We're going to build a battery-powered agricultural spraying quadcopter, about 1,000 a year. The buyers are dealers who put their own name on it and sell it to spraying contractors and larger farms. It has to carry 50 L (50 kg) of spray and hover with a full tank for at least 6 minutes. It should put out at least 20 L/min and work at up to 10 m/s through the air. Take-off mass is 100 kg at most. With the rotors turning it must fit a 3.5 m square, because crews fly from trailers and narrow headlands. One person has to be able to fold it without tools, and it then goes in a pickup bed, so no wider than 1.2 m.

It lives in pesticide, fertiliser, dust and hot sun, and gets rinsed down every evening. It lands on rough ground. Crews change chemicals during the day, so the tank must drain well and the filters must come out by hand. The dealers already rent out our 18-cell pack, so use that: 68.4 V, 30 Ah, 14.6 kg, 260 x 118 mm and 330 mm high. It has a 40.6 mm wide groove down each end to guide and hang it, spring latches in the grooves, and two blade contacts 50 mm apart that plug in downward. A swap has to be quick and tool-free.

This is a mid-priced machine: contractors compare prices, but a day on the ground costs them more than a slightly dearer part. We have an ordinary machine and assembly shop with electronics benches, and the usual outside suppliers for castings, forgings, plastics, rubber, composites, sheet metal, tube, wood, springs, gears, welding, plating and circuit boards.

---

**What the brief asks of the structure**

My mass budget is 48.6 kg with the battery and 98.6 kg with a full tank. Each rotor then lifts 98.6 x 9.81 / 4 = 242 N in hover. I size for 440 N at full thrust, which leaves 1.8 times hover for gusts and control. On the longest arm that bends the fold joint with 440 x 0.915 = 403 N m, before the arm's own weight is taken off. For rough ground I take a 3 g landing: 98.6 x 9.81 x 3 / 4 = 725 N a foot.

**Decisions**

1. **Rotors of 1,220 mm, driven directly.**
   - Induced power rises as the diameter falls. With 1,000 mm rotors the pack would last about 5.7 minutes at the mass I now expect, which fails the brief.
   - With 1,400 mm rotors of the same blade loading, hover torque would rise by 15%, past the motor's rated 15 N m.
   - At 1,220 mm, hover takes 14 N m at 2,030 rpm and full thrust 25 N m, against a 27 N m peak. No gearbox is needed if these estimates hold. Both margins are under a tenth, so torque and winding heat have to be measured on a thrust stand before release.

2. **Tank through the frame, pack behind it.**
   - A tank standing wholly on the frame would raise the liquid's centre by about 220 mm. On feet 246 mm from the centreline, the liquid's tipping angle would drop from about 22 to 16 degrees.
   - So the tank has a keel that hangs between the beams.
   - The load's centre lies about 92 mm ahead of the rotors' centre. Emptying the tank therefore shifts only 50 x 9.81 x 0.092 / 1.656 / 2 = 14 N per rotor.
   - The frame slopes 11.5 degrees down to the nose, so the liquid runs forward to the sump.

3. **Arms that fold in a Z.**
   - The pins on one side are 568 mm apart and the arms are 840 and 915 mm long. On parallel upright pins, both would fold into the same space.
   - I lean the pins 17.5 degrees on the frame. The front arms go aft and down, the rear arms forward and up, and the tubes' axes pass 568 x sin 17.5 = 171 mm apart.
   - The hanging nozzles go on the rear arms, which fold upward and keep them well off the ground.

4. **Carbon tubes, 50 mm with a 2 mm wall.** At the root's mouth the bending stress is 440 x 795 x 25 / 85,000 = 103 MPa, about a quarter of the 400 MPa that woven carbon in epoxy bears in compression along its fibres. Aluminium of the same section would add about 1 kg over the four arms.

5. **A 12 mm pin and an over-centre latch.**
   - Two bushes 49 mm apart share the arm's moment: 403 / 0.049 = 8.2 kN each, or about 62 MPa on the lining. The pin itself bends with 403 / 0.073 x 0.012 = 66 N m, or 390 MPa. Annealed 420 steel yields at about 345 MPa, so the pin must be hardened, which the model doesn't call for yet.
   - A screwed collar would be slow and easy to leave loose. A cam lever pulls the stop faces together with 2 kN at 67 mm from the pin, or 134 N m. Against it stand 27 N m of peak motor torque and, as the pin leans 6 degrees in flight, 440 x sin 6 x cos 38 x 0.915 = 33 N m from the thrust.
   - It shuts 6 degrees past centre, under a spring catch.
   - The hinge blocks are 7075-T73. At a 560 N m proof load each knuckle takes 560 / 0.049 = 11.4 kN, 38 degrees off its length. On its foot of 25 x 18 mm that makes about 130 MPa, and up to twice as much, 260 MPa, at the coves. 6061-T6 yields from about 240 MPa and would set slightly. 7075-T73 holds over 350 MPa even across the grain, resists stress corrosion, and adds only 60 g over the four blocks.

6. **Blades of PPS-GF40.** Nylon softens as it takes up water; PPS hardly takes up any. Each blade swings on a 20 mm sleeve, so it straightens in flight and folds for transport. The root is dished round the eye to avoid a thick lump, and five ribs on each face carry the flapping across the dish.

7. **Two spinning-disc nozzles.**
   - A boom with pressure nozzles would need its own fold and has small holes to block.
   - Each 84 mm disc turns at up to 20,000 rpm, a rim speed of 88 m/s. Its 360 W motor can hold that only up to about 3 L/min (360 / 88² = 0.046 kg/s); at full flow the disc turns slower and the drops are coarser.
   - At 12 L/min the liquid passes six 3 mm holes at 4.7 m/s. On its way it cools the disc's motor.

8. **Supply without fuses in the drives.** A blown fuse would drop the aircraft, so each drive has its own unfused pair from two copper bars. The bars carry 220 A in 20 x 3 mm; beside a stud 12 x 3 mm is left, or 6.1 A/mm2. Each nozzle, each pump and each half of the power module has its own fuse.

**Leads and hoses through a folding arm**

- The leads bend round a 34 mm roller on the fold pin, at a radius of about 20 mm, over three times the 6.5 mm power lead.
- Each tube holds 130 mm of slack. The fold draws 43 to 55 mm of it.
- A rubber bung at the outer end takes the pull off the controller's plugs.
- The 12 mm hose swings into a notch in the root.

**How the pieces are made at 1,000 aircraft a year**

- **Die cast A380:** motor mounts, stator carriers, rotor caps and leg sockets. There are four of each per aircraft, so 4,000 a year pay for dies. They need draft and even walls, and only fits, screw seats, cross holes and threads are machined.
- **Forged 6061-T6:** arm roots and latch levers, which carry the fold.
- **Extruded, then cut:** cross members with screw ports, hinge blocks, tank clamps and finned controller lids.
- **Sawn or bent tube:** 70 x 25 x 2 mm beams, pack guides, cross tubes and skids.
- **Injection moulded:** ASA covers and trays for the sun; PA6-GF30 clips, tees, shrouds and discs; PPS-GF40 blades, whose eyes are then reamed.
- **Rotationally moulded HDPE:** the tank. A blow mould costs too much for 1,000 a year.
- **Turned:** nozzle bodies, pins, shafts, filler neck and sump.
- **Bought:** motor windings and magnets, bearings, controllers, pumps, sensors, plugs and stainless fasteners.

**Order of assembly, and service**

1. Bolt beams, cross members and hinge blocks together; add guides and clips.
2. Fit the trays with their boards, then legs and feet.
3. Build each arm on the bench with its motor, lamp and, at the rear, nozzle. Let the controller down into its bay after the motor.
4. Mate each arm's plugs with the frame's leads, push them into the tube, pin the arm on and set its latch.
5. Connect the bars, lower in the tank, clamp it and join the hoses. Then close the covers.
6. Fit the blades, matched in pairs, and drop in the pack.

A controller lifts out with its lid on loops of lead. The sump cap unscrews by hand and brings its strainer with it; the filler strainer lifts out.

**Check against the brief**

- **50 L:** to be tested, by filling the first mouldings.
- **Take-off at 100 kg:** missed. The pieces add up to an estimated 54.5 kg with the battery, so 104.5 kg full. Thrust is then 1.7 times hover, and hover torque is 14.8 N m against 15 rated. The weight has to come out before production: 5.9 kg plus what the changes below add, from the frame, arms, drives, skids and covers. That gets back to my 48.6 kg budget and leaves 1.4 kg for errors in the estimate. Thinner walls alone won't yield that much, so some pieces must be redrawn or made of something lighter, and worked out again for full thrust and the 3 g landing.
- **6 minutes full:** 6.9 minutes at that mass, from 90% of 30 Ah at 235 A. To be tested.
- **20 L/min:** the pumps are rated at 2 x 12 L/min; to be tested through hoses and valves, and for drop size with the discs slowed by that much liquid.
- **10 m/s:** missed until the blades are stronger, then to be tested. I estimate the blade ribs at 0.83 of their fatigue limit at 12 m/s. No blade has been whirled yet. A margin of 1.2 is too little where a broken blade can hit someone: the ribs must be thicker, and so must the plain root beside them, which is nearly as highly stressed, by amounts to be worked out and then proved by whirling and by a fatigue test in bending.
- **3.5 m square:** met, at about 3.13 x 2.88 m.
- **1.2 m folded:** met, at about 1.0 m across the blades.
- **Folding by one person without tools:** missed. The arms fold in layout, and the lever force, an estimated 80 to 150 N, is to be tested, but the front arms must go first. With only the rear arms folded and no battery, the aircraft rocks onto its nose. So the front feet must stand further forward; how far has to be worked out, and it adds weight.
- **Existing pack, quick swap:** met in layout. It drops onto two 40 mm guides, which fit its 40.6 mm grooves, and plugs itself in on blades 50 mm apart; the force that seats the contacts is to be tested. The dealers still have to confirm that it gives 235 A in hover and 560 A for seconds, while staying far enough above the 2,720 / 48 = 57 V that the motors themselves generate at full thrust to drive the current through leads and windings, and that it has the four data pins our socket expects.
- **Draining and filters:** both filters come out by hand. Draining is to be tested: on level ground about 0.04 L stays ahead of the outlet until the nose is lifted.
- **Rinsing and chemicals:** to be tested. The covers only keep off splashes; the boards are coated, and five low-voltage plugs are greased, not sealed.
- **Dust and hot sun:** to be tested. The motors draw outside air through open vents, and their temperature at 14.8 N m on a hot day has to be worked out.
- **Rough landings:** to be tested.
- **Price:** not costed; parts and labour have to be added up before release.
- **Dealers' own names:** the covers carry no other name; the label's size and place are still to be agreed.

**What comes next**

These changes aren't in the model below yet, and all of them hold up its release:

1. Stronger blades and hardened hinge pins, before the first flight.
2. Front feet, before anyone folds the aircraft.
3. Weight, last, since the others add to it.

design.py (build123d, millimetres) builds the pieces and their assembly, and ends with product, the parts list, where each made piece names the folder of its shop programs. Its other words: bodies: what moves as one, the first standing still; joins: how the copies of a body hold; joints: a tree, each at 0 in the pose drawn; stops: copies that meet at the end of a range; cables: drawn only; order: each copy with the way it comes from, and how far; show: about six seconds of the product at work; limbs: a latch, tab or flap that bends as part of its piece; yearly: how many are made in a year; spec: the ratings, loads, sizes and flows of such a product; drives: what moves each axis; tools: tool points with their payload; balances: it walks, flies, swims or balances. Part 1 of 6:

FILE: design.py
"""Four-rotor crop sprayer with a 50 L tank and Z-folding arms. The nose points to -y."""

import math
from collections import namedtuple
from functools import cache

from build123d import *


UP, DOWN = (Align.CENTER, Align.CENTER, Align.MIN), (Align.CENTER, Align.CENTER, Align.MAX)
X, Y, Z = Vector(1, 0, 0), Vector(0, 1, 0), Vector(0, 0, 1)
FLIP = Rot(180, 0, 0)
SIDES = (1, -1)  # left, right
Hole = namedtuple("Hole", "at along d depth tap pitch sink reamed", defaults=(0, 0, 0, False))  # tap: depth of thread; pitch: if not coarse; sink: countersink
COARSE = {3: 0.5, 4: 0.7, 5: 0.8, 6: 1, 8: 1.25}
G_QUARTER, G_HALF = (13.157, 1.337), (20.955, 1.814)  # ISO 228 pipe threads: diameter, pitch


def tan(degrees):
    return math.tan(math.radians(degrees))


def polar(radius, degrees):
    return radius * math.cos(math.radians(degrees)), radius * math.sin(math.radians(degrees))


def turned(spot, degrees):
    c, s = polar(1, degrees)
    return c * spot[0] - s * spot[1], s * spot[0] + c * spot[1]


def ring(radius, count, start=0):
    return [polar(radius, start + 360 * k / count) for k in range(count)]


def oblong(x0, x1, y0, y1):
    return [(x0, y0), (x1, y0), (x1, y1), (x0, y1)]


def both(half):
    """A whole outline or pattern from its +x half."""
    return [*half, *((-x, y) for x, y in reversed(half))]


# ---------------------------------------------------------------- layout
FRAME_Z, FRAME_PITCH = 630, 11.5  # the frame's middle, and its slope down to the nose
PIN_X, PIN_Y, HINGE_SKEW = 237, 284, 17.5  # fold pins; their lean on the frame makes the Z fold
HEADING, ARM_OFFSET, FOLD = 38, 16, 122  # arm from abeam, tube's axis from the pin, angle of the fold
ARM_FRONT, ARM_REAR = 840, 915  # pin to rotor axis
CORNERS = [(1, -1), (-1, -1), (1, 1), (-1, 1)]  # front left, front right, rear left, rear right
HANDS = [-1, 1, 1, -1]  # 1 turns anticlockwise, seen from above
ROTOR_POSE = [92, 87, 87, 93]
TUBE_D, TUBE_WALL, TUBE_PLAY = 50, 2, 0.08  # the ends are ground to 50 e9
BOND_D, BOND_PILOT = 50.3, 5  # a socket's bore, for 0.19 of epoxy all round; the length at its floor that is bored 50 H9 and centres the tube
GLUE_GROOVE, GLUE_AT, GLUE_HOLE = (51.5, 3), 12, 3  # diameter and width of the ring that spreads the epoxy, its place from the floor, and the hole that feeds it

# ---------------------------------------------------------------- frame, in its own coordinates
BEAM_OUT, BEAM_W, BEAM_H, BEAM_WALL, BEAM_END = 201, 25, 70, 2, 332
BEAM_IN, BEAM_X, DECK = BEAM_OUT - BEAM_W, BEAM_OUT - BEAM_W / 2, BEAM_H / 2
CROSS_Y, CROSS_W, CROSS_WALL, CROSS_FLOOR, PORT_D, PORT_DEPTH = 288, 68, 1.5, 3, 10, 19  # the thick floor carries the legs
MID_Y, MID_W, MID_H, MID_BOLT_Z = 116, 20, 46, 16
SLEEVE_D, SLEEVE_BORE = 10, 6.4  # crush sleeves
HINGE_SLEEVE_D, STRONG_PORT_Z = 12, 20  # these, and the ports this far out, lead an arm's moment into the cross member
HINGE_DOWEL, DOWEL_SLOT = 4, 0.6  # two sleeves reach so far into the block, as hollow dowels that take its twist; one seat is so much longer toward the other
BEAM_PLUG = (1.8, 6)  # flange and spigot
DUCT_D, INNER_DUCT, DUCT_X, DUCT_Z = 22, 36, (25, 60, 95), -13  # cable ways in the cross members
DUCT_BORE, INNER_DUCT_BORE = 19, 32  # of their grommets
SIDE_DUCT = (62, -18)  # y and z of the pump leads' way out of a beam
RIVNUT_HOLE, RIVNUT_HEAD = 7, 8  # sunk flush, so that what is screwed on bears on the section
TRAY_BOLT_X, TRAY_SLEEVE = 70, (8, 5.3)  # the screws bear on sleeves, not on the plastic
GUIDE_Y, GUIDE_W, GUIDE_D, GUIDE_WALL, GUIDE_BOTTOM, GUIDE_BOLT_Z = 192, 45, 40, 2, -150, 18
GUIDE_TOP, GUIDE_NOSE, GUIDE_LEAD = DECK - 2, (8.5, 24), (5.5, 8)  # depth and height of the nose on its cap, and its taper across and along
GUIDE_CAP_PLAY = 0.5  # between the cap and the beam
BARB = (4, 18)  # reach and width of the battery's latches, which pass through a channel in each cap
BARB_PLAY, PACK_PLAY = 0.8, 0.5  # under a guide's sawn end, and between its face and the pack's runners
PAD_X, PAD_Y, PAD_T = (176, 188), (-150, 30), 4  # rubber under the tank, centred on its load
CLAMP_Y, CLAMP_L, CLAMP_BOLT, CLAMP_BOLT_Z = 16, 52, 15, 19
CLAMP_SECTION = [(0, 10), (4, 10), (4, 25), (13.5, 32), (13.5, 72), (9.5, 76), (-4, 76), (-4, 37), (0, 37)]
CLAMP_POCKET, CLAMP_POCKET_Z, CLAMP_POCKET_R = (44, 10), (35.5, 72), 10  # length and floor of the pocket that shuts the tank's ear in
CLAMP_LINER, CLAMP_LINER_X, CLAMP_LINER_FOOT = 4, (-3.5, 6), 46  # rubber, squeezed by a quarter on the ear's top and ends

# ---------------------------------------------------------------- hinge block: origin on the pin, x square to the beam
BLOCK_H, BLOCK_BACK, BLOCK_BASE, KNUCKLE_R, BUSH_D, PIN_D = 60, BEAM_OUT - PIN_X, 9, 14, 14, 12
BLOCK_FLANGE, KNUCKLE_COVES, SLOT_COVE = 14, (5, 8), 1.5  # the flange that carries the knuckles, the radii at their feet, and at the floor between them
BLOCK_FACE, BLOCK_FRONT = BLOCK_BACK + BLOCK_BASE, BLOCK_BACK + BLOCK_FLANGE  # the bolts' heads and the grommet are sunk to the first
BLOCK_COUNTERBORE, GROMMET_POCKET, GROMMET_POCKET_R = 11, 26, 9  # for ISO 4762 M6; length and corners of the grommet's pocket
BLOCK_BOLTS = [(y, z) for y in (-20, 28) for z in (17, -17)]
DOWELS, SPACERS = BLOCK_BOLTS[::3], BLOCK_BOLTS[1:3]  # the two diagonals
BUSH_CHAMFER = 1  # clears the bend under a bush's flange
BLOCK_DUCT_Y, INNER_DUCT_Y, BLOCK_SLOT = 12, 4, 24  # the leads' way through the block and through the beam's inner wall
ROLLER_D, ROLLER_BORE, ROLLER_L = 34, PIN_D + 0.3, BLOCK_SLOT - 0.4  # the fold bends the leads round it, at over three diameters
STOP_U, STOP_V = 42, (50, 82)  # stop face, along and across the open arm
LINK_U, LINK_V, LINK_D, LINK_L, EYE_D, EYE_T = 27, 67, 8, 75, 18, 9  # swing bolt, with the sizes of DIN 444 M8
LINK_THREAD, LINK_COVE, EYE_BORE = 22, 2, LINK_D + 0.1
KEYWAY, KEYWAY_ENDS = (3, 1.8), (43, 53)  # width and depth; its ends, from the eye
LINK_SEAT = LINK_D - 0.02  # reamed for a press fit
EYE_SLOT, EYE_SLOT_FLOOR, EYE_SLOT_END = 10, -31, 60
LINK_SWING, LEVER_SWING, LEVER_ENDS = 30, 70, (104, 104, 106, 106)  # open; and as far as each lever goes
KNUCKLE_FEET = [(BLOCK_FRONT, -11), (BLOCK_FRONT, 14)]
BLOCK_SECTION = [(BLOCK_BACK, -28), (BLOCK_FRONT, -28), KNUCKLE_FEET[0], *((0, y) for _, y in KNUCKLE_FEET), KNUCKLE_FEET[1], (BLOCK_FRONT, 42), (-12, 52), *(turned((STOP_U, v), HEADING) for v in STOP_V), (-30, 83), (BLOCK_BACK, 70)]

# ---------------------------------------------------------------- arm root: origin on the pin, x along the arm
ROOT_H, FORK_GAP, FORK_FLOOR, FORK_R, FORGE_DRAFT = 84, BLOCK_H + 2.2, 20, 5, 3
ROOT_PLAN = [(-20, -20), (42, -20), (42, 46), (12, 46), (-20, 10)]
ROOT_POCKET, ROOT_POCKET_DEPTH = [(15, -12), (35, -12), (35, 39), (17, 39), (3, 22), (15, 12)], 4
SOCKET_OD, SOCKET_FLOOR, SOCKET_END, ROOT_DUCT = 58, 42, 120, 42
ROOT_BOLT_U, ROOT_BOLT_SEAT, ROOT_RING = 66, 33, (62, 86, 94)  # two screws that clock the tube, and end flush with its bore; diameter and ends of the sleeve's collar
THROAT_END, THROAT_H, THROAT_V, THROAT_R = 38, 32, 4, 8
TOOTH_U, TOOTH_V, TOOTH_WEB, TOOTH_TOP = (98, 108), (48, 53), 13, 17.5  # for the lever's catch
LUG_SEAT, LUG_TOP, LUG_H, LUG_SLOT, LUG_SLOT_FLOOR, LUG_STOCK = 56, 76, 32, 8.4, LINK_V - LINK_D / 2, 2
PINCH_U, PINCH_V, PINCH_L, PINCH_TIP, PINCH_H = 108, -20.5, 18, -28, 22
SLIT, SLIT_SAW, SLIT_AT = 2, 63, (96, -35)
HINGE_PIN = [(0, 3.5), (8, 3.5), (9, 2.5), (9, 0), (PIN_D / 2 - 0.02, 0), (PIN_D / 2 - 0.02, 1 - ROOT_H), (PIN_D / 2 - 0.8, 0.2 - ROOT_H), (0, 0.2 - ROOT_H)]
PIN_HOLE = Hole((0, 0, 0.2 - ROOT_H), (0, 0, 1), 6, 17, 13)

# ---------------------------------------------------------------- latch lever: origin on its trunnion
CAM_R, CAM_THROW, CAM_PAST, LEVER_H = 9, 7.5, 6, 32  # shut 6 degrees past centre
CAM_AT = polar(CAM_THROW, 180 - CAM_PAST)
SEAT_T, SEAT_H, SEAT_LIP, SEAT_BOLTS = 3, 30, 42, [(55.5, 8), (55.5, -8)]  # steel seat; its lip follows the cam for so many degrees
TRUNNION_U = LUG_SEAT + SEAT_T + CAM_R - CAM_AT[0]
LEVER_TAPER, LOOP_FROM = 60, 130
LEVER_REST = ARM_OFFSET + (TUBE_D - TUBE_PLAY) / 2 - LINK_V
LEVER_PLAN = [(-5, 11), (22, 12), (62, -4), (LOOP_FROM, -6), (LOOP_FROM, LEVER_REST), (112, LEVER_REST), (104, -18), (56, -17), (38, -12), (-5, -11)]
LOOP_PLAN, LOOP_AT, LOOP, LOOP_H = oblong(LOOP_FROM - 14, 166, -14, 3), (149, -5.5), (26, 9), 10
CAM_ARC, CAM_MILL = 80, 12
NUT_ROOM, NUT_ROOM_W = (-10, 38), 18.4  # takes a socket spanner while the lever is open
TRUNNION_D, NUT_SEAT = 16, 6
DOG_SCREW, DOG, DOG_HEAD, DOG_SEAT = (4, 10), (2.8, 2.5), (5.5, 2.8), (6, 3.4)  # DIN 922; diameter and length of screw, point, head and counterbore
DISC_SPRING, DISC_SQUEEZE = (8.2, 16, 0.9, 0.35), 0.52  # bore, outside, thickness, cone; the lock nut draws the stack in so far, to 2 kN
SPRING_STACK = 2 * (2 * DISC_SPRING[2] + DISC_SPRING[3]) - DISC_SQUEEZE
CATCH_T, CATCH_R, CATCH_BEND_Y, CATCH_TIP, CATCH_TIP_L = 0.3, 2, -22, 45, 7  # a leaf that drops over the root's tooth; a finger lifts its tip
CATCH_X, CATCH_WINDOW, CATCH_BOLTS = (19, 37), oblong(22, 34, -19, -12.5), [(45, -6), (55, -9.5)]
CATCH_PLAN = [(CATCH_X[1], -15), (59, -15), (59, -4), (42, -1), (CATCH_X[0], -8)]
CATCH_ROOT, CATCH_LIFT = 40, 12  # where the leaf bends, and the degrees that free it from the tooth
TRUNNION = [(0, LEVER_H / 2), (TRUNNION_D / 2 - 0.5, LEVER_H / 2), (TRUNNION_D / 2 - 0.03, LEVER_H / 2 - 0.5), (TRUNNION_D / 2 - 0.03, 0.5 - LEVER_H / 2), (TRUNNION_D / 2 - 0.5, -LEVER_H / 2), (0, -LEVER_H / 2)]

CLIP_ALONG, CLIP_DROP, CLIP_W, CLIP_WALL, CLIP_BOLT, CLIP_BASE = 208, 60, 20, 3, 17, (48, 30, 4)
LINER_R, LINER_T, PRONG, PRONG_T, PRONG_W, PRONG_FLARE = 25.5, 3, 22, 4.5, 28, 0.15
NIB_R, NIB_AT = 2.3, (11.3, 25.6)  # each nib stands 1.7 in the tube's way
CLIP_STRUT = [(1.5, -14), (7, -14), (34, 14), (72, 33), (47, 66), (23, 36), (1.5, 14)]
FOLD_SHORT = 90 + HEADING - FOLD
SADDLE_X = (ARM_OFFSET - (TUBE_D - TUBE_PLAY) / 2) / polar(1, FOLD_SHORT)[0] + (CLIP_ALONG - PRONG_W / 2) * tan(FOLD_SHORT) + LINER_R - BLOCK_BACK

# ---------------------------------------------------------------- drive: origin where the rotor axis meets the tube's
CAST_WALL, CAST_DRAFT, MOUNT_TOP, MOUNT_BOTTOM, MOUNT_BACK, MOUNT_NOSE = 2.5, 1.5, 50, -29, -140, 68
MOUNT_SECTION = [(13, MOUNT_BOTTOM), (30.5, -13), (32, MOUNT_TOP)]
MOUNT_PLAN = [(MOUNT_BACK, -36), (22, -36), (MOUNT_NOSE, -27), (MOUNT_NOSE, 27), (22, 36), (MOUNT_BACK, 36)]
BAY_END, BAY_HALF, BAY_FLARE = -80, 57, (12, 31)
DISH = [(64, 22), (73, 31), (75, MOUNT_TOP)]
RIM_NOTCH, RIM_NOTCH_DEPTH, RIM_NOTCHES = (64, 44), 14, (0, 90, 270)  # air inlets under the bell: width at the top and at the floor
GATE_PAD, GATE_Y = (24, 4), 73.6  # a flat under one notch, where the gate is trimmed
BAY_SLOT, BAY_SLOT_H = (-127, -93), 3  # an air slot under each side of the lid
BAY_TAB, BAY_TAB_TOP, BAY_TAB_FLOOR = (50, 8), 72, 18  # width and reach of the duct on the bay's end, whose outer wall stands up behind the fins
TUBE_STOP, SOCKET_BACK, TUBE_BOLT_X, TUBE_BOLT_SEAT, TUBE_BOLT_HOLE = -65, -62, -120, 29, 5.1
MOUNT_COLLAR = (56, MOUNT_BACK - 10)  # diameter and mouth, round the tube
MOTOR_BOLTS, LID_BOLTS = ring(58, 4, 45), [(x, y) for x in (-134, -86) for y in (51, -51)]
STALK_BOLT, LEAD_HOLE, HOSE_AT, HOSE_D = 21.5, 10, 44, 12
GROMMET_D, GROMMET_BORE, FLANGE_BORE = 14, 10, 18
MOUNT_WAYS = [(0, GROMMET_D), (HOSE_AT, HOSE_D + 4)]  # x and diameter
LID_T, FIN_COUNT, FIN_PITCH, FIN_T, FIN_H = 3, 13, 7.5, 2, 15
FIN_CUTS, FIN_CUT_W, FIN_CUT_DEPTH = (-120, -100), 3, 7
ESC = (-136, -91, 44, 16)  # from, to, half width and depth of the potted controller
ESC_LEADS, ESC_LEAD_Z = (-24, -16, -8, 0, 8, 16, 24), 39  # lamp, plus, three phases, minus, signal
ESC_PLUG = (7.5, 5.5, 6)  # outside, bore and length of its sockets, and of the plugs' grips
ESC_MOUTH = ESC[1] + 2 * ESC_PLUG[2]
LAMP_Z, LAMP_SIZE, LAMP_BOLT, LAMP_BOARD, BOARD_T = -10, (43, 23, 10), 15, (36, 16), 1.6
LENS_WALL = 1.6
LAMP_GASKET, LAMP_GASKET_T, LAMP_WASHER = (3, 1), 0.8, (3, 6, 0.5)  # width and thickness, and as squeezed once the board is tight; the screws' sealing washers
MOTOR_D, BELL_TOP, BELL_BOTTOM, YOKE_TOP, YOKE_BORE, SPIGOT_END = 150, 102, 53, 84, 145.4, 78
STATOR_D, STATOR_BORE, STACK, SLOTS, POLES, AIR_GAP = 138, 100, (59, 77), 36, 42, 0.6
CARRIER_Z, CARRIER_LUG, HUB_TOP, RETAINER_D, RETAINER_BORE, RETAINER_T = 40, 10, 87, 52, 27, 2
BEARING, BEARING_RACE, BEARING_TOP = (15, 32, 9), 20.4, 84  # 6002
RETAINER_BOLTS = ring(21.5, 3, 0)
VENT_COUNT, VENT_R, VENT_L = 16, (65.5, 69), 18
SHAFT_HEAD, SHAFT_PRESS = 22, 16
SHAFT = [(0, 105), (10.4, 105), (10.98, 104.4), (10.98, BELL_TOP), (8.02, BELL_TOP), (8.02, 86), (7.504, 84.6), (7.504, 41), (7, 40.2), (0, 40.2)]
SHAFT_HOLE = Hole((0, 0, 40.2), (0, 0, 1), 6, 17, 13)
HUB_BOLTS, HUB_T, HUB_CLAMP_T, HUB_WAIST = ring(18, 4, 45), 10, 3, 26  # four M5 on 36
WASHER_T, PIVOT_D, BLADE_WASHER = 1.6, 20, (20.3, 32)
BOLT_WELL = (10, 2)  # room in the bell for the tip of each blade bolt
TOP_WASHER, BLADE_RING = (25, 32, 1.5), (PIVOT_D, 2)  # the O-ring inside the upper washer gives the pivot its friction

# ---------------------------------------------------------------- blades
ROTOR_D, PIVOT_R, ROOT_R, ROOT_T, ROOT_END, BLADE_DRAFT, BLADE_LAND = 1220, 45, 25, 6.4, 70, 0.8, 0.8
EYE_BOSS_D, EYE_BOSS_H, EYE_COVE, GATE_FLAT = 28, 18, 1, 24.5  # the pivot's eye, reinforced on both faces, the cove at its foot, and the flat that takes the gate
EYE_WEB, EYE_DISH_R = 4.2, (16.5, 20.5)  # the root is dished round the eye, so that no lump forms there
EYE_RIBS, EYE_RIB_T, EYE_RIB_PITCH, EYE_RIB_TOE, EYE_RIB_SWEEP, EYE_RIB_BLEND = 5, 2, 6, 24.5, 20, 0.5  # on each face, they carry the blade's flapping across the dish into the boss
BLADE_Z, PIVOT_L = BELL_TOP + HUB_T + WASHER_T + EYE_BOSS_H / 2, EYE_BOSS_H + 2 * WASHER_T
BLADE_ROWS = [  # radius, leading and trailing edge from the pivot line, pitch angle, thickness, rise, thickness at the edges
    (ROOT_END, ROOT_R, -ROOT_R, 0, ROOT_T, 0, ROOT_T),
    (90, 25, -26, 2, 6.5, 0, 5),
    (115, 26, -35, 10, 6.6, 0.3, 3),
    (140, 29, -46, 16, 6.8, -0.3, BLADE_LAND),
    (175, 32, -50, 18.5, 6.8, -2.5, BLADE_LAND),
    (230, 32, -48, 18, 6.8, -4, BLADE_LAND),
    (380, 27, -39, 14.5, 6.7, 1, BLADE_LAND),
    (500, 23, -30, 12, 6.1, 5, BLADE_LAND),
    (ROTOR_D / 2, 20, -22, 9.5, 3.6, 9, BLADE_LAND),
]
BLADE_CAMBER, BLADE_STATIONS, BLADE_FOLD, BLADE_SWING, ROTOR_ASIDE = 0.035, 37, 90, (-137, 145), 60

# ---------------------------------------------------------------- nozzle, in the drive's coordinates
STALK_D, STALK_WALL, STALK_Z, STALK_PINS = 28, 1.5, (-32, -226), (-50, -214)
FLANGE_T = 4
FLANGE_OUT = [(26, MOUNT_BOTTOM), (26, MOUNT_BOTTOM - FLANGE_T), (17, MOUNT_BOTTOM - FLANGE_T), (17, -57), (16, -58)]
SOCKET_R, SLEEVE_R = STALK_D / 2 + 0.05, 17
NOZZLE_THREAD, NOZZLE_TOP, NOZZLE_FLOOR, NOZZLE_BOTTOM = (46, 1.5), -236, -294, -299  # M46 x 1.5
NOZZLE_CAP_OUT = [(16, -204), (17, -205), (17, -219), (23, -221), (27, -226), (28.5, -232), (28.5, NOZZLE_TOP), (21.8, NOZZLE_TOP), (21.8, -239), (23, -239), (23, -245), (22, -246)]
NOZZLE_OUT = [(28, NOZZLE_TOP), (28.5, -236.5), (28.5, -268), (26, -271), (26, -294), (23, NOZZLE_BOTTOM)]
NOZZLE_IN = [(25.4, NOZZLE_TOP), (25.4, -238.6), (23, -238.6), (23, -247), (22.25, -247), (22.25, -251), (21, -251), (21, NOZZLE_FLOOR)]
NOZZLE_PORT_Z, NOZZLE_PORT_SEAT, NOZZLE_BOLTS, FEED_HOLES, FEED_D, NOZZLE_SHAFT_HOLE = -259, 27, ring(11, 3, 60), ring(19.3, 6, 30), 3, 10
NOZZLE_SEAL, MOTOR_SEAL = (44, 3), (LEAD_HOLE, 2.5)  # O-rings at the cap's rim and round the motor's neck
SPRAY_MOTOR = (36, -248, 6)  # diameter, top, shaft
SHROUD = [(5, NOZZLE_BOTTOM), (27, NOZZLE_BOTTOM), (44, -304), (46.7, -306), (47, -313), (44.6, -313), (44.4, -306.7), (26.6, -301.5), (5, -301.5)]
SHROUD_COVE = 1.5  # inside its rim
DISC_D, DISC_Z, DISC_T, DISC_HUB, TEETH, TOOTH_R, TOOTH_H = 84, -319, 2.5, (12, -309), 24, (28, 40), 5  # its teeth run below the shroud's skirt
VALVE_X, VALVE_Z, ELBOW_X = 33, (-142, -186), 38
INLINE_PLUG, NOZZLE_PLUG_Z = (9.5, 45), -195  # diameter and length of a mated pair, which passes the cap's hole and the grommet
NOZZLE_PLUG_X = STALK_D / 2 - STALK_WALL - INLINE_PLUG[0] / 2

# ---------------------------------------------------------------- landing gear, in the product's coordinates
SKID_D, SKID_WALL, FOOT_T, FOOT_L, FOOT_GAP = 28, 2, 4, 38, 130
SKID_BEND = 62  # the tube tears at 48
SKID_Z = SKID_D / 2 + FOOT_T
LEG_X, LEG_KINK, LEG_SPLAY = 182, -112, 6  # in the frame's coordinates
LEG_SEAT = -DECK
LEG_FLANGE, LEG_FLOOR, LEG_SOCKET, LEG_SOCKET_D, LEG_PIN_Z = 6.5, 3, 60, 35, -38
LEG_BOLTS = [(BEAM_X - LEG_X, 30), (BEAM_X - LEG_X, -30), (-43, 0)]
LEG_PLAN = [(18.5, -38), (18.5, 38), (-4, 38), (-51, 11), (-51, -11), (-4, -38)]
KNEES = [(-340, 182), (466, 293)]  # y and z
SKID_CORNERS = [(246, -290, SKID_Z), (247, -170, SKID_Z), (231, -80, 132), (240, 243, 128), (261, 352, SKID_Z), (262, 488, SKID_Z)]
TEE_FROM_KNEE, TEE_HALF, TEE_REACH, TEE_WALL, TEE_GAP = 58, 28, 82, 3.5, 0.3
TEE_BOLTS, TEE_BOSS, TEE_PIN_X, TEE_PIN_BOSS = [(27, 21), (23, -21)], 7, 66, 14.6
RUNG_D, RUNG_WALL, RUNG_START = 22, 1.5, 16
SADDLE_D, SADDLE_T = 14, 3  # washers that seat the terrain radar under the rear cross tube

# ---------------------------------------------------------------- tank, in the frame's coordinates
TANK_WALL, TANK_EDGE, TANK_PARTING = 3, 7, 62.4
TANK_SEAT_Z, TANK_HEAD = DECK + PAD_T, 0.07  # bar at the sump
TANK_FACETS = [  # three corners of each facet of the left half, above the frame
    [(193, -160, 62), (193, 110, 62), (190, 0, 240)],  # side
    [(0, 123, 62), (150, 123, 62), (0, 120, 240)],  # back
    [(0, -264, 62), (85, -264, 62), (85, -246, 199)],  # front
    [(85, -264, 62), (85, -246, 199), (193, -160, 62)],  # front corner
    [(85, -246, 199), (192, -152, 121), (190, -76, 242)],  # cheek
    [(63, -223, 240), (85, -246, 199), (167, -64, 289)],  # long bevel
    [(0, -223, 240), (63, -223, 240), (85, -246, 199)],  # brow
    [(0, -223, 240), (63, -223, 240), (0, -27, 300)],  # front roof
    [(71, -27, 300), (167, -64, 289), (66, 86, 272)],  # side roof
    [(168, -64, 289), (190, -76, 246), (190, 110, 212)],  # eaves
    [(0, 90, 278), (66, 90, 278), (0, 122, 250)],  # rear bevel
    [(193, -160, 62), (193, 110, 62), (191, 0, 39)],  # under the side
    [(0, 123, 62), (150, 123, 62), (0, 118, 39)],
    [(0, -264, 62), (85, -264, 62), (0, -259, 39)],
    [(85, -264, 62), (193, -160, 62), (85, -257, 39)],
]
KEEL_FACETS = [  # below the frame
    [(173, -140, 39), (173, 0, 39), (155, 0, -330)],  # side
    [(0, 66, 39), (70, 66, 39), (0, 20, -330)],  # back
    [(173, 18, 39), (115, 66, 39), (157, -6, -260)],  # rear corner
    [(0, -244, 39), (80, -244, 39), (0, -236, -330)],  # front
    [(173, -165, 39), (94, -244, 39), (155, -170, -330)],  # front corner
    [(157, -4, -255), (154, -72, -325), (60, 10, -330)],  # rear bilge
    [(155, -72, -325), (155, -160, -325), (110, -100, -365)],  # bilge
]
KEEL_BOTTOM, KEEL_TOP, KEEL_COVE = -365, 110, 3
FLUTE_X, FLUTE_W, FLUTE_TOP, FLUTE_RAMP = 40, 14, (40, -40), 35  # two stiffen the keel's back and run out downward; y and z of their floor's top
EAR_HALF = CLAMP_POCKET[0] / 2 - 0.75 * CLAMP_LINER
EAR_FACETS = [  # the lugs that the clamps hold
    [(207, 0, 62), (207, 40, 62), (206, 0, 39)],
    *([(0, CLAMP_Y + s * EAR_HALF, 62), (99, CLAMP_Y + s * EAR_HALF, 62), (0, CLAMP_Y + s * (EAR_HALF - 1), 39)] for s in SIDES),
]
EAR_Z = (TANK_SEAT_Z + 1, 69)
CHANNEL_FLOOR, CHANNEL_HALF, CHANNEL_SLOPE = ((-73, 286), (121, 244)), 32, 38  # y and z of its ends; its sides' angle
PANEL_RAMP = 30
PANELS = [  # y and z of the corners; sunk between slanting ribs in the keel's sides. Each runs out at its first, lower edge
    [(-66, -152), (-128, -116), (-124, -50), (-60, -50)],
    [(-86, -260), (-144, -215), (-146, -182), (-92, -168), (-74, -183)],
    [(-97, -390), (-139, -390), (-139, -262), (-97, -295)],
]
NECK_AT, NECK_AXIS = (107, 20, 292), (0.19, 0.16, 0.97)
BOSS_R, BOSS_DEPTH, BOSS_SLOPE = 70, 52, 19
NECK_HOLE, SUMP_HOLE = 120, 44
SUMP_Y = -175  # at the low end of the floor

# ---------------------------------------------------------------- filler, from the neck's seat; sump, from the tank's bottom
NECK_THREAD, NECK_TOP, NECK_THREAD_Z, CAP_THREAD_Z = (132, 3), 46, (15, 31.5), (18.5, 32.5)
NECK = [(57, -3), (59.7, -3), (59.8, 0), (69, 0), (69, 3), (66, 3), (66, NECK_THREAD_Z[1]), (64, NECK_THREAD_Z[1] + 0.8), (64, NECK_TOP), (60.5, NECK_TOP), (60.5, 3), (57, 3)]
GASKET = (120, 129.5, 3)  # bore, outside, thickness
CAP_R, CAP_WALL, CAP_SKIRT, CAP_DISH, CAP_DISH_R, LOBES, LOBE_R, LOBE_W = 88, 2.5, 18, 38, 58, 6, 93, 22
CAP_SEAT = NECK_TOP + GASKET[2] - 0.5  # it squeezes the gasket by a sixth
CAP_TOP = CAP_SEAT + CAP_WALL
CAP_HUB, VENT_STEM, VENT_REACH, VENT_LEVER_W, VENT_POSE = 47, 6, 82, 12, 40
VENT_HOLE, VENT_HOLE_R, VENT_PAD, VENT_TURN = 2, 9.5, 5.8, 60  # a pad shuts this bleed hole in flight; the turn lets the pressure off before the cap is opened
BREATHER_AT, BREATHER_THREAD, BREATHER_HEAD, BREATHER_L = (-32, 0), (10, 1), (14, 7), 24  # the tank breathes by this valve, on the high side of the dish
BREATHER_SEAL, BREATHER_SEAL_T, BREATHER_NUT = (10, 14, 1.2), 1, (14, 3)
VENT_STOP_R, VENT_STOP, VENT_STOP_H = (13.2, 16), 16, 1.6  # radii, angle and height of three stops under the lever's hub
VENT_CLICK_R, VENT_CLICK, VENT_CLICK_H = (68, 76), 7, 1.8  # ridges so many degrees from each stop, which lift the lever by 0.8
VENT_ARM_T, VENT_ROOT, VENT_LIFT = 2.8, 24, 1.5  # the lever's arm, where it bends, and the degrees that it springs up
VENT_SEAL, VENT_SEAL_T, VENT_WASHER = (VENT_STEM, 1.5), 1.2, (3.2, 9, 0.8)  # the O-ring under the cap draws the lever down
SUMP_THREAD, SUMP_PORT_Z, SUMP_FLAT, SUMP_END = (50, 2), -36, 32, -76
SUMP_OUT = [(21, 3), (21.9, 2), (21.9, 0), (35, 0), (35, -58), (23.5, -58), (23.5, -62), (25, -62), (25, -74.5), (23.5, SUMP_END)]
SUMP_THROAT, SUMP_BORE, SUMP_SEAL, SUMP_SEAL_T = (31, -3.6), 38, (38, 47.5, 2.4), 2
SUMP_CAP_OUT = [(33, -63), (34, -64), (34, -84), (33, -85)]
GRIP_COUNT, GRIP_D, GRIP_R, GRIP_TOP = 8, 16, 37.5, -70  # flutes for wet fingers
SUMP_CAP_FLOOR = SUMP_END - SUMP_SEAL_T - 3
PUMP_NUT, PUMP_VOLUTE, PUMP_END, PUMP_OUTLET = (27, 4, 16), (17, 44), 118, (28, 52)
PUMP_SEAL, PUMP_SEAL_T = (21, 28, 2), 1.6  # bore, outside, thickness; and as squeezed
METER, METER_BOLT, METER_PORT_X = (38, 24, -62, 14), 26, 18  # half width, depth, bottom, top
UNION_X, UNION_Y, UNION_H = 216, 94, 20
UNION_Z, UNION_BOLT = LEG_SEAT - UNION_H / 2, (BEAM_X - UNION_X, -16)

# ---------------------------------------------------------------- covers, in the frame's coordinates
COVER_WALL, COVER_DRAFT, COVER_R, RIM_Z, TRAY_Z, COVER_GAP = 2.5, 1.2, 7, -12, -52, 0.3
COVER_EDGE, CREASE_R, DOME_BLEND = 3, 12, 6
COVER_COVE, RIB_COVE = 1.3, 0.8  # in the inside corners of covers and trays, half the wall; and at the roots of ribs
NOTCH_LEAN, CAMERA_GAP = 3, 0.6  # cavity and core shut on each other along a notch's sides, so these lean
NOSE_BEVEL = ((135, -435, 75), -40, 45)  # along each front corner: a point of it, the way that it faces, and its slope
TRAY_SET, TRAY_TOP, DRAIN_D = 3, RIM_Z + 5, 3  # a tray stands so far inside its cover's skirt, and up into it
NOSE_PLAN = [(88, -268), (184, -176), (200, -176), (200, -406), (156, -437), (146, -454), (79, -504)]
NOSE_ROWS = [  # y, then x and z of each crease from the middle outward
    (-150, [(66, 113), (118, 127), (146, 98), (182, 76), (206, 46)]),
    (-270, [(62, 114), (110, 130), (144, 100), (184, 76), (206, 48)]),
    (-390, [(52, 106), (95, 115), (140, 86), (188, 63), (206, 42)]),
    (-510, [(40, 74), (77, 77), (136, 50), (190, 32), (206, 16)]),
]
NOSE_TRAY_PLAN = [(115, -255), (115, -331), (200, -331), *NOSE_PLAN[3:]]
NOSE_TRAY_FLOOR = [(114, -256), (114, -332), (199, -332), (199, -396), (153, -422), (142, -435), (73, -475)]
TAIL_PLAN = [(84, 319), (84, 255), (141, 255), (141, 188), (200, 188), (200, 406), (181, 426), (120, 426), (74, 452)]
TAIL_ROWS = [
    (180, [(42, 80), (74, 78), (120, 57), (180, 57), (206, 42)]),
    (270, [(42, 78), (74, 82), (120, 72), (180, 72), (206, 48)]),
    (360, [(42, 64), (74, 70), (120, 55), (180, 55), (206, 36)]),
    (458, [(42, 34), (74, 36), (120, 16), (180, 16), (206, 2)]),
]
TAIL_TRAY_PLAN = [(115, 255), (115, 331), (200, 331), *TAIL_PLAN[5:]]
TAIL_TRAY_FLOOR = [(114, 256), (114, 332), (199, 332), (199, 403), (179, 424), (119, 424), (73, 448)]
NOSE_TOWERS = [(172, -368, 54), (92, -436, 80)]  # x, y and top of the posts that draw cover and tray together
TAIL_TOWERS = [(165, 385, 28), (40, 424, 26)]
TOWER_D, TOWER_DRAFT, SCREW_BOSS, RIB_T, RIB_H = 13, 2.5, 7, 1.5, 6
NOSE_RIBS, TAIL_RIBS = ([47, 118], [-337, -402]), ([90, 140], [398])  # x and y of the floor's ribs
NOSE_KEELS, TAIL_KEELS, KEEL_T = [(20, -400), (TRAY_BOLT_X, -335)], [(20, 329), (TRAY_BOLT_X, 329)], 2  # x and end of deep ribs that bear on the cross member
NOSE_DRAINS = [(0, -333), (33, -333), (58, -333), (90, -333), (0, -398), (33, -398), (82, -398), (150, -398), (0, -465), (56, -465)]  # at the low end of each cell
TAIL_DRAINS = [(0, 265), (45, 265), (80, 265), (100, 265), (165, 341), (0, 402), (60, 402), (115, 402), (136.5, 402), (165, 402)]
NOSE_DAM_Y, TAIL_DAM_Y, DAM_T, DAM_SQUEEZE = -276, 265, 6, 1  # foam that shuts each bay off from the tank's and battery's opening
DOME_AT, DOME_D, DOME_H, DOME_STUD = (0, -420, 136), 78, 86, 16
ANTENNA_AT, ANTENNA_D, ANTENNA_H, ANTENNA_BOSS_D, ANTENNA_STUD = (169, 304, 82), 44, 57, 52, 12
DOME_GASKET, DOME_GASKET_T = (66, DOME_D - 0.6, 2), 1.4  # bore, outside, thickness; and as squeezed in the foot's rebate
ANTENNA_SEAL, ANTENNA_GROOVE = (14, 2), (2.7, 1.5)  # an O-ring under each foot; width and depth of its groove
WING_PAD, WING_PAD_Z = oblong(152, 186, 243, 296), (56, 75)  # the raised flat ahead of each antenna
RADOME_WALL, RADOME_SEAT, RADOME_SPIGOT, RADOME_DRAFT = 2, 3, 6, 1
CAMERA, CAMERA_BOLT = (58, -508, -476, 36), (40, -483)  # half width, front, back, height
RADAR, RADAR_BOLTS, RADAR_HINGE = (92, 104, 24), both([(32, -30), (32, -90)]), -452  # width, height, depth; the bracket's bend
BRACKET_T, BRACKET_R, BRACKET_W, BRACKET_FOOT, BRACKET_DROP, BRACKET_BOLTS = 2, 2, 84, 42, 102, both([(30, -430)])
TERRAIN_BOLT, TERRAIN = 36, (90, 76, 20)
NOSE_GROMMET, TAIL_GROMMET = (80, -414), (-115, 358)

BATTERY, BATTERY_HEAD = (130, 132, 250, -185, 112), (126, 144)  # half width, front, back, bottom, shoulder; half width and top of its head
BATTERY_SEAMS = (86, 98)
PLUG = (52, 308, 76, 118)  # half width, back, underside and top of the battery's plug
SOCKET = (80, 258, 314, 74)  # half width, front, back, top
SOCKET_BASE, SOCKET_SPIGOT = 8, (DUCT_D - 0.4, 13, 7)  # insulation under the blades; outside, bore and length of its collars in the cross member
CONTACT, CONTACTS = (32, 4, 32), [(s * DUCT_X[0], CROSS_Y, DECK + SOCKET_BASE) for s in SIDES]
DATA_CONTACT, DATA_AT, DATA_SPIGOT = (10, 10, 24), (0, CROSS_Y, DECK + SOCKET_BASE), (10, 5)  # four pins in an insulator, between the blades; hole and bore of their collar
BAR_X, BAR_Y, BAR_Z, BAR_L, BAR_W, BAR_T, BAR_SCREW = 76, 403, -22, 124, 20, 3, 54
BAR_STUDS = (-36, -12, 12, 36)  # for the main lug, the board's feed, and two pairs of drive leads
BAR_WEB_Y, BAR_WEB_TOP = 397, BAR_Z - 3.5  # webs tie the pillars to the floor and the rear wall, against 12 N m on the nuts
BOARD_PILLAR, BAR_PILLAR = (6, 2.2), (8, 2.7)  # diameter and core hole
Lug = namedtuple("Lug", "wide thick tube barrel reach")
STUD_HOLE, LUG, MAIN_LUG, FUSE_LUG = 8.4, Lug(15, 1.5, 6.5, 9, 22), Lug(17, 2.4, 10.6, 15, 31), Lug(15, 1.5, 10, 20, 33)  # M8; for 10 and 35 mm2, and with a fuse
STUD_D, STUD_L, STUD_HEAD, STUD_GRIP = 8, 20, (14, 2.5), 0.04
LUG_WASHER = (STUD_HOLE, 18, 2)  # DIN 6796, pressed flat
BOOT_WALL, BOOT_Z, BOOT_SLOT = 1.5, (-3, 22), (11, 8)  # from the bar's underside; width and top of the lugs' slots
SHELF_PLAN, SHELF_T, SHELF_BOLTS = [(80, -280), (80, -316), (42, -378)], 3, both([(30, 18), (30, -18)])  # the flight controller's plate on the front cross member
POWER_BOARD, POWER_AT, POWER_BOLTS = (150, 56), (0, 360, -41), both([(70, 23), (70, -23)])
HUB_BOARD, HUB_AT, HUB_BOARD_BOLTS = (130, 56), (0, -432, -36), both([(60, 23), (60, -23)])
TRAY_FLOOR, PLUG_H = TRAY_Z + COVER_WALL, 14
UNITS = {  # size, place, and the sockets in its top
    "Flight controller": ((76, 50, 20), (0, -350, DECK + SHELF_T), [(-20, -14), (0, -14), (20, -14)]),
    "Power module": ((54, 40, 16), (82, -368, TRAY_FLOOR), [(-10, 10), (-10, -10)]),
    "Radio receiver": ((56, 44, 16), (-82, -368, TRAY_FLOOR), [(10, -10)]),
    "Positioning receiver": ((44, 56, 14), (115, 368, TRAY_FLOOR), [(12, 18), (12, 0), (12, -18)]),
}
NOSE_UNITS = ["Power module", "Radio receiver"]
POWER_PLUGS = {  # where the leads stand on the distribution board
    "plus": (44, -3), "minus": (-44, -3), "left nozzle": (63, -9), "right nozzle": (-63, -9), "left pump": (47, -22), "right pump": (-47, -22), "nose supply": (11, -22),
    "trunk": (-14, -20), "rear left": (29, 21), "rear right": (-29, 21), "positioning": (15, 21), "terrain": (-15, 21), "meter": (0, 21), "battery": (28, 10),
}
HUB_PLUGS = {  # and on the hub board
    "supply": (46, 20), "flight": (25, 20), "throttle": (2, 20), "flight power": (-13, 20), "trunk": (-26, 20), "radio": (-45, 20),
    "front left": (57, 0), "front right": (-57, 0), "radar": (42, -22), "camera": (0, -22), "dome": (-42, -22),
}
LAMP_LEAD, BOARD_CORNER, BOARD_HOLE, WIRE_HOLE = (0, -3), 3, 3.2, 3.7
PACK_VOLTS = 68.4
POWER_LEAD, PHASE_LEAD, SIGNAL_LEAD, NOZZLE_LEAD = 6.5, 5, 4, 4.5  # the first two are 8 and 10 AWG
ARM_PLUG_U = 85  # each arm's leads part here, and their slack lets the plugs be drawn out through the root
ARM_PLUGS = {"plus": (2, 5), "minus": (2, -5), "nozzle": (12, 5), "signal": (12, -5)}  # from the tube's axis: away from the pin, and up
BUNG_X, BUNG_T, BUNG_SQUEEZE, BUNG_SLIT = -110, 12, 0.4, 1  # a rubber bung grips each lead, holds it off the tube's bolt, and takes the fold's pull off the controller's plugs
BUNG_WAYS = {"plus": (-14, -9, POWER_LEAD), "minus": (14, -9, POWER_LEAD), "signal": (13, 10, SIGNAL_LEAD), "nozzle": (3, 13, NOZZLE_LEAD), "hose": (0, -12, HOSE_D)}  # y, z and diameter
PUMP_PLUG_AT, PLUG_CLIP, METER_SOCKET_Z = (110, -8), 5, 2  # x and z on the middle member, and the hole for the plug's clip

# ================================================================ helpers
def facing(at, along):
    """A place whose z points along the given way."""
    return Plane(origin=at, z_dir=along).location


def point(place, x=0, y=0, z=0):
    return (place * Pos(x, y, z)).position


def way(place, x, y, z):
    return (point(place, x, y, z) - place.position).normalized()


def neighbours(points):
    return zip([points[-1], *points[:-1]], points, [*points[1:], points[0]])


def anticlockwise(points):
    return list(points) if sum(p[0] * q[1] - p[1] * q[0] for _, p, q in neighbours(points)) > 0 else list(points)[::-1]


def inset(points, by):
    """The outline with every side moved inward."""
    out = []
    for a, p, b in neighbours([Vector(*p) for p in anticlockwise(points)]):
        m, n = Z.cross((p - a).normalized()), Z.cross((b - p).normalized())
        q = p + (m + n) * (by / (1 + m.dot(n)))
        out.append((q.X, q.Y))
    return out


def outline(points, radius=0, by=0, z=0, hollows=False):
    """A face at height z with rounded outer corners, moved inward by so much; hollows: the inner corners too."""
    corners = inset(points, by)
    with BuildSketch(mode=Mode.PRIVATE) as sketch:
        Polygon(*corners, align=None)
        for outer, size in ((True, radius and max(radius - by, 0.8)), (False, hollows and radius + by)):
            spots = [Vector(*p) for a, p, b in neighbours(corners) if ((p[0] - a[0]) * (b[1] - p[1]) > (p[1] - a[1]) * (b[0] - p[0])) == outer]
            if size and spots:
                fillet([v for v in sketch.vertices() if any((Vector(v) - p).length < 1e-4 for p in spots)], size)
    return Pos(0, 0, z) * sketch.face()


def drafted(points, z0, z1, draft, radius=0, by=0, mode=Mode.ADD, hollows=False):
    """Adds a prism that narrows from z0 to z1."""
    loft([outline(points, radius, by, z0, hollows), outline(points, radius, by + abs(z1 - z0) * tan(draft), z1, hollows)], ruled=True, mode=mode)

def sharp_edges(shape, least=20):
    """The edges at which two faces meet at an angle."""
    sides = {}
    for face in shape.faces():
        for edge in face.edges():
            sides.setdefault(edge, []).append(face.normal_at(edge @ 0.5))
    return [edge for edge, normals in sides.items() if normals[0].get_angle(normals[-1]) > least]


def underside(shape):
    return shape.faces().filter_by(Plane.XY).sort_by(Axis.Z)[0]


def spun(profile, mode=Mode.ADD):
    """Adds the solid of revolution about z of a profile of (radius, z)."""
    revolve(Plane.XZ * outline(profile), Axis.Z, mode=mode)


def post(d, z0, z1, draft=1, mode=Mode.ADD):
    """Adds a round boss at each active location, d across at z1 and wider toward z0."""
    wide, high = d / 2 + abs(z1 - z0) * tan(draft), abs(z1 - z0)
    with Locations((0, 0, min(z0, z1))):
        Cone(*((wide, d / 2) if z1 > z0 else (d / 2, wide)), high, align=UP, mode=mode)


def rod(d, z0, z1, mode=Mode.ADD):
    with Locations((0, 0, min(z0, z1))):
        Cylinder(d / 2, abs(z1 - z0), align=UP, mode=mode)


def brick(x0, x1, y0, y1, z0, z1, mode=Mode.ADD):
    with Locations(((x0 + x1) / 2, (y0 + y1) / 2, (z0 + z1) / 2)):
        Box(abs(x1 - x0), abs(y1 - y0), abs(z1 - z0), mode=mode)


def drill_size(hole):
    return round((hole.d - (hole.pitch or COARSE[hole.d])) * 20) / 20 if hole.tap else hole.d


def drill(holes, point_angle=118):
    """Takes drilled and tapped holes out; depth counts to the end of the full diameter."""
    for hole in holes:
        core = drill_size(hole)
        with Locations(facing(hole.at, hole.along)):
            rod(core, -0.5, hole.depth, Mode.SUBTRACT)
            if point_angle < 180:
                with Locations((0, 0, hole.depth)):
                    Cone(core / 2, 0, core / 2 / tan(point_angle / 2), align=UP, mode=Mode.SUBTRACT)
            if hole.tap:
                rod(hole.d, -0.5, hole.tap, Mode.SUBTRACT)
        if hole.sink:
            lead_in(hole.at, hole.along, hole.d, (hole.sink - hole.d) / 2)


def lead_in(at, along, d, size=0.5):
    """Chamfers the mouth of a bore."""
    with Locations(facing(at, along) * Pos(0, 0, -1)):
        Cone(d / 2 + size + 1, d / 2 - 0.2, size + 1.2, align=UP, mode=Mode.SUBTRACT)


def bonded_socket(floor, along, depth, chamfer):
    """Takes out the socket of an arm tube, from its floor toward its mouth."""
    d, wide = GLUE_GROOVE
    with Locations(facing(floor, along)):
        rod(TUBE_D, 0, BOND_PILOT, Mode.SUBTRACT)
        rod(BOND_D, BOND_PILOT, depth + 1, Mode.SUBTRACT)
        rod(d, GLUE_AT - wide / 2, GLUE_AT + wide / 2, Mode.SUBTRACT)
    lead_in(Vector(floor) + along * depth, -along, BOND_D, chamfer)


def tube(d, bore, z0, z1):
    with BuildPart() as part:
        rod(d, z0, z1)
        rod(bore, z0, z1, Mode.SUBTRACT)
    return part.part


def on_beam(end, y, z):
    """Where a point of a hinge's back lies on the beam, as y and z of the frame; end 1 is the rear."""
    along, up = turned((end * y, z), -HINGE_SKEW)
    return end * PIN_Y + along, up


# ================================================================ frame
HINGE_BOLTS = [on_beam(end, y, z) for end in (-1, 1) for y, z in BLOCK_BOLTS]
MID_BOLTS = [(MID_Y, s * MID_BOLT_Z) for s in SIDES]
GUIDE_BOLTS = [(GUIDE_Y, s * GUIDE_BOLT_Z) for s in SIDES]
SLEEVES = MID_BOLTS + GUIDE_BOLTS
CLIP_BOLTS = [on_beam(end, s * CLIP_BOLT - CLIP_ALONG, -end * CLIP_DROP) for end in (-1, 1) for s in SIDES]
CLAMP_BOLTS = [(CLAMP_Y + s * CLAMP_BOLT, CLAMP_BOLT_Z) for s in SIDES]
UNDER_BEAM = [end * CROSS_Y + y for end in (-1, 1) for _, y in LEG_BOLTS[:2]] + [UNION_Y + UNION_BOLT[1]]
CROSS_NUTS = [s * x for x in (TRAY_BOLT_X, LEG_X + LEG_BOLTS[2][0]) for s in SIDES]


def nut_hole(at, along):
    return Hole(at, along, RIVNUT_HOLE, 4, sink=RIVNUT_HEAD)


def beam_holes(side):
    outer, inward = side * BEAM_W / 2, (-side, 0, 0)
    return [
        *(Hole((outer, y, z), inward, SLEEVE_D, BEAM_W + 1) for y, z in SLEEVES),
        *(Hole((outer, y, z), inward, HINGE_SLEEVE_D, BEAM_W + 3, reamed=True) for y, z in HINGE_BOLTS),
        *(Hole((outer, *on_beam(end, BLOCK_DUCT_Y, 0)), inward, DUCT_D, 3) for end in (-1, 1)),
        *(Hole((-outer, *on_beam(end, INNER_DUCT_Y, 0)), (side, 0, 0), INNER_DUCT, 3) for end in (-1, 1)),
        *(nut_hole((outer, y, z), inward) for y, z in CLIP_BOLTS + CLAMP_BOLTS),
        *(nut_hole((0, y, -DECK), (0, 0, 1)) for y in UNDER_BEAM),
        Hole((-outer, *SIDE_DUCT), (side, 0, 0), DUCT_D, 3),
    ]


def make_left_beam():
    with BuildPart() as beam:
        with BuildSketch(Plane.XZ):
            Rectangle(BEAM_W, BEAM_H)
            Rectangle(BEAM_W - 2 * BEAM_WALL, BEAM_H - 2 * BEAM_WALL, mode=Mode.SUBTRACT)
        extrude(amount=BEAM_END, both=True)
        drill(beam_holes(1))
    return beam.part


def make_right_beam():
    with BuildPart() as beam:
        add(mirror(make_left_beam(), Plane.YZ, mode=Mode.PRIVATE))
    return beam.part


def ported_section(width, height, ports, floor=CROSS_WALL):
    """A hollow extrusion with screw ports, each tied to the nearest wall."""
    with BuildSketch(Plane.YZ) as section:
        RectangleRounded(width, height, 2)
        RectangleRounded(width - 2 * CROSS_WALL, height - 2 * floor, 1, mode=Mode.SUBTRACT)
        for y, z in ports:
            sideways = width / 2 - abs(y) < height / 2 - abs(z)
            gap = (width / 2 - abs(y) if sideways else height / 2 - abs(z)) - 0.5
            with Locations((y, z)):
                Circle((HINGE_SLEEVE_D if abs(z) > STRONG_PORT_Z else PORT_D) / 2)
                Rectangle(gap, 4, rotation=(0 if y > 0 else 180) if sideways else (90 if z > 0 else -90), align=(Align.MIN, Align.CENTER))
                Circle(2.5, mode=Mode.SUBTRACT)
    return section.sketch


def port_threads(ports):
    return [Hole((s * BEAM_IN, y, z), (-s, 0, 0), 6, PORT_DEPTH + 4, PORT_DEPTH) for y, z in ports for s in SIDES]


CROSS_PORTS = [(y - CROSS_Y, z) for y, z in HINGE_BOLTS[4:]]
CROSS_DUCTS = [*(Hole((s * x, CROSS_W / 2, DUCT_Z), (0, -1, 0), DUCT_D, 2) for x in DUCT_X for s in SIDES), *(Hole((s * DUCT_X[0], 0, DECK), (0, 0, -1), DUCT_D, CROSS_FLOOR + 0.5) for s in SIDES)]
CROSS_HOLES = [*port_threads(CROSS_PORTS), *(nut_hole((x, 0, s * DECK), (0, 0, -s)) for x in CROSS_NUTS for s in SIDES), *CROSS_DUCTS, Hole((0, 0, DECK), (0, 0, -1), DATA_SPIGOT[0], CROSS_FLOOR + 0.5)]
MID_PORTS = [(0, z) for _, z in MID_BOLTS]
MID_HOLES = [*port_threads(MID_PORTS), *(Hole((s * METER_BOLT, end * MID_W / 2, 0), (0, -end, 0), d, 3) for s in SIDES for end, d in ((-1, 4.5), (1, 8)))]
MID_HOLES += [Hole((x, -MID_W / 2, z), (0, 1, 0), PLUG_CLIP, 2) for x, z in both([PUMP_PLUG_AT])]


def make_cross_member():
    with BuildPart() as member:
        extrude(ported_section(CROSS_W, BEAM_H, CROSS_PORTS, CROSS_FLOOR), BEAM_IN, both=True)
        drill(CROSS_HOLES)
    return member.part


def make_middle_member():
    with BuildPart() as member:
        extrude(ported_section(MID_W, MID_H, MID_PORTS), BEAM_IN, both=True)
        drill(MID_HOLES)
    return member.part


def make_crush_sleeve():
    return tube(SLEEVE_D, SLEEVE_BORE, 0, BEAM_W)


HINGE_SLEEVE_L = BEAM_W + HINGE_DOWEL
HINGE_SLEEVE_OUT = [(HINGE_SLEEVE_D / 2 - 0.5, HINGE_SLEEVE_L), (HINGE_SLEEVE_D / 2 - 0.01, HINGE_SLEEVE_L - 0.5), (HINGE_SLEEVE_D / 2 - 0.01, 0)]


def make_hinge_sleeve():
    with BuildPart() as sleeve:
        spun([*HINGE_SLEEVE_OUT, (SLEEVE_BORE / 2, 0), (SLEEVE_BORE / 2, HINGE_SLEEVE_L)])
    return sleeve.part


def make_hinge_spacer():
    return tube(HINGE_SLEEVE_D, SLEEVE_BORE, 0, BEAM_W)


def make_beam_plug():
    flange, spigot = BEAM_PLUG
    with BuildPart() as plug:
        Box(BEAM_W, BEAM_H, flange, align=UP)
        Box(BEAM_W - 2 * BEAM_WALL, BEAM_H - 2 * BEAM_WALL, spigot, align=DOWN)
        Box(BEAM_W - 4 * BEAM_WALL, BEAM_H - 4 * BEAM_WALL, spigot, align=DOWN, mode=Mode.SUBTRACT)
    return plug.part


GUIDE_HOLES = [Hole((GUIDE_W / 2, 0, z), (-1, 0, 0), 6.6, 3) for _, z in GUIDE_BOLTS]


def make_battery_guide():
    with BuildPart() as guide:
        with BuildSketch(Plane.XY.offset(GUIDE_BOTTOM)):
            Rectangle(GUIDE_W, GUIDE_D)
            Rectangle(GUIDE_W - 2 * GUIDE_WALL, GUIDE_D - 2 * GUIDE_WALL, mode=Mode.SUBTRACT)
        extrude(amount=GUIDE_TOP - GUIDE_BOTTOM)
        drill(GUIDE_HOLES)
    return guide.part


def guide_cap_cores():
    inner = -GUIDE_W / 2
    with BuildPart() as cores:
        for s in SIDES:
            loft([outline(oblong(inner + 3, inner + 6.2, s * 12.6, s * 15.7), z=GUIDE_TOP), outline(oblong(inner + 4.8, inner + 5.9, s * 12.9, s * 14), z=DECK + 12)], ruled=True)
    return cores.part


def make_guide_cap():
    """Its tapered nose leads the battery's groove onto the guide, and carries the pack."""
    x, y, (deep, high), (across, along) = GUIDE_W / 2, GUIDE_D / 2, GUIDE_NOSE, GUIDE_LEAD
    with BuildPart() as cap:
        brick(-x, x - GUIDE_CAP_PLAY, -y, y, GUIDE_TOP, DECK)
        loft([outline(oblong(-x, deep - x, -y, y), z=DECK), outline(oblong(across - x, deep - x - 0.4, along - y, y - along), z=DECK + high)], ruled=True)
        for s in SIDES:  # two tongues locate it in the tube
            drafted(oblong(GUIDE_WALL - x, x - GUIDE_WALL, s * (y - 2 * GUIDE_WALL), s * (y - GUIDE_WALL)), GUIDE_TOP, GUIDE_TOP - 7, 1, by=0.03)
        add(guide_cap_cores(), mode=Mode.SUBTRACT)
        drafted(oblong(-x - 2, BARB[0] - x - 0.6, -BARB[1] / 2 - 1.5, BARB[1] / 2 + 1.5), DECK + high, GUIDE_TOP - 1, 0.6, mode=Mode.SUBTRACT)
    return cap.part


def make_tank_pad():
    with BuildPart() as pad:
        Box(PAD_X[1] - PAD_X[0], PAD_Y[1] - PAD_Y[0], PAD_T, align=UP)
    return pad.part


CLAMP_HOLES = [Hole((4, s * CLAMP_BOLT, CLAMP_BOLT_Z), (-1, 0, 0), 5.5, 5) for s in SIDES]


def clamp_pocket(x, by=0):
    half = CLAMP_POCKET[0] / 2
    return Plane.YZ.offset(x) * outline(oblong(-half, half, *CLAMP_POCKET_Z), CLAMP_POCKET_R, by)


def make_tank_clamp():
    with BuildPart() as clamp:
        extrude(Plane.XZ * outline(CLAMP_SECTION), CLAMP_L / 2, both=True)
        extrude(clamp_pocket(CLAMP_POCKET[1]), 20, dir=-X, mode=Mode.SUBTRACT)
        drill(CLAMP_HOLES)
    return clamp.part


def make_clamp_liner():
    near, far = CLAMP_LINER_X
    with BuildPart() as liner:
        extrude(clamp_pocket(near), far - near, dir=X)
        extrude(clamp_pocket(near, CLAMP_LINER), far - near, dir=X, mode=Mode.SUBTRACT)
        split(bisect_by=Plane.XY.offset(CLAMP_LINER_FOOT), keep=Keep.TOP)
    return liner.part


# ================================================================ fold hinge and latch
LINK_AT = turned((LINK_U, LINK_V), HEADING)
BLOCK_COUNTERBORES = [Hole((BLOCK_FRONT, y, z), (-1, 0, 0), BLOCK_COUNTERBORE, BLOCK_FRONT - BLOCK_FACE) for y, z in BLOCK_BOLTS]
DOWEL_SEATS = [Hole((BLOCK_BACK, y, z), (1, 0, 0), HINGE_SLEEVE_D, HINGE_DOWEL) for y, z in DOWELS]
LONG_SEAT = Plane(origin=DOWEL_SEATS[1].at, x_dir=Vector(DOWEL_SEATS[1].at) - Vector(DOWEL_SEATS[0].at), z_dir=X).location
SEAT_MOUTHS = [DOWEL_SEATS[0].at, *(tuple(point(LONG_SEAT, s * DOWEL_SLOT / 2)) for s in SIDES)]
BLOCK_BORES = [((0, 0), BUSH_D, BUSH_CHAMFER), (LINK_AT, LINK_SEAT, 0.5)]  # place, diameter, and chamfer at both mouths
SEAT_THREADS = [Hole((LUG_SEAT, v, z), (-1, 0, 0), 4, LUG_SEAT - STOP_U + 3, LUG_SEAT - STOP_U + 1.5) for v, z in SEAT_BOLTS]
ROOT_HOLES = [
    *(Hole((ROOT_BOLT_U, ARM_OFFSET, s * ROOT_BOLT_SEAT), (0, 0, -s), 5, 12, 10.5) for s in SIDES),
    Hole((SOCKET_FLOOR + GLUE_AT, ARM_OFFSET, SOCKET_OD / 2), (0, 0, -1), GLUE_HOLE, 5),
]
CATCH_THREADS = [Hole((x, y, LEVER_H / 2), (0, 0, -1), 3, 9, 7.2) for x, y in CATCH_BOLTS]
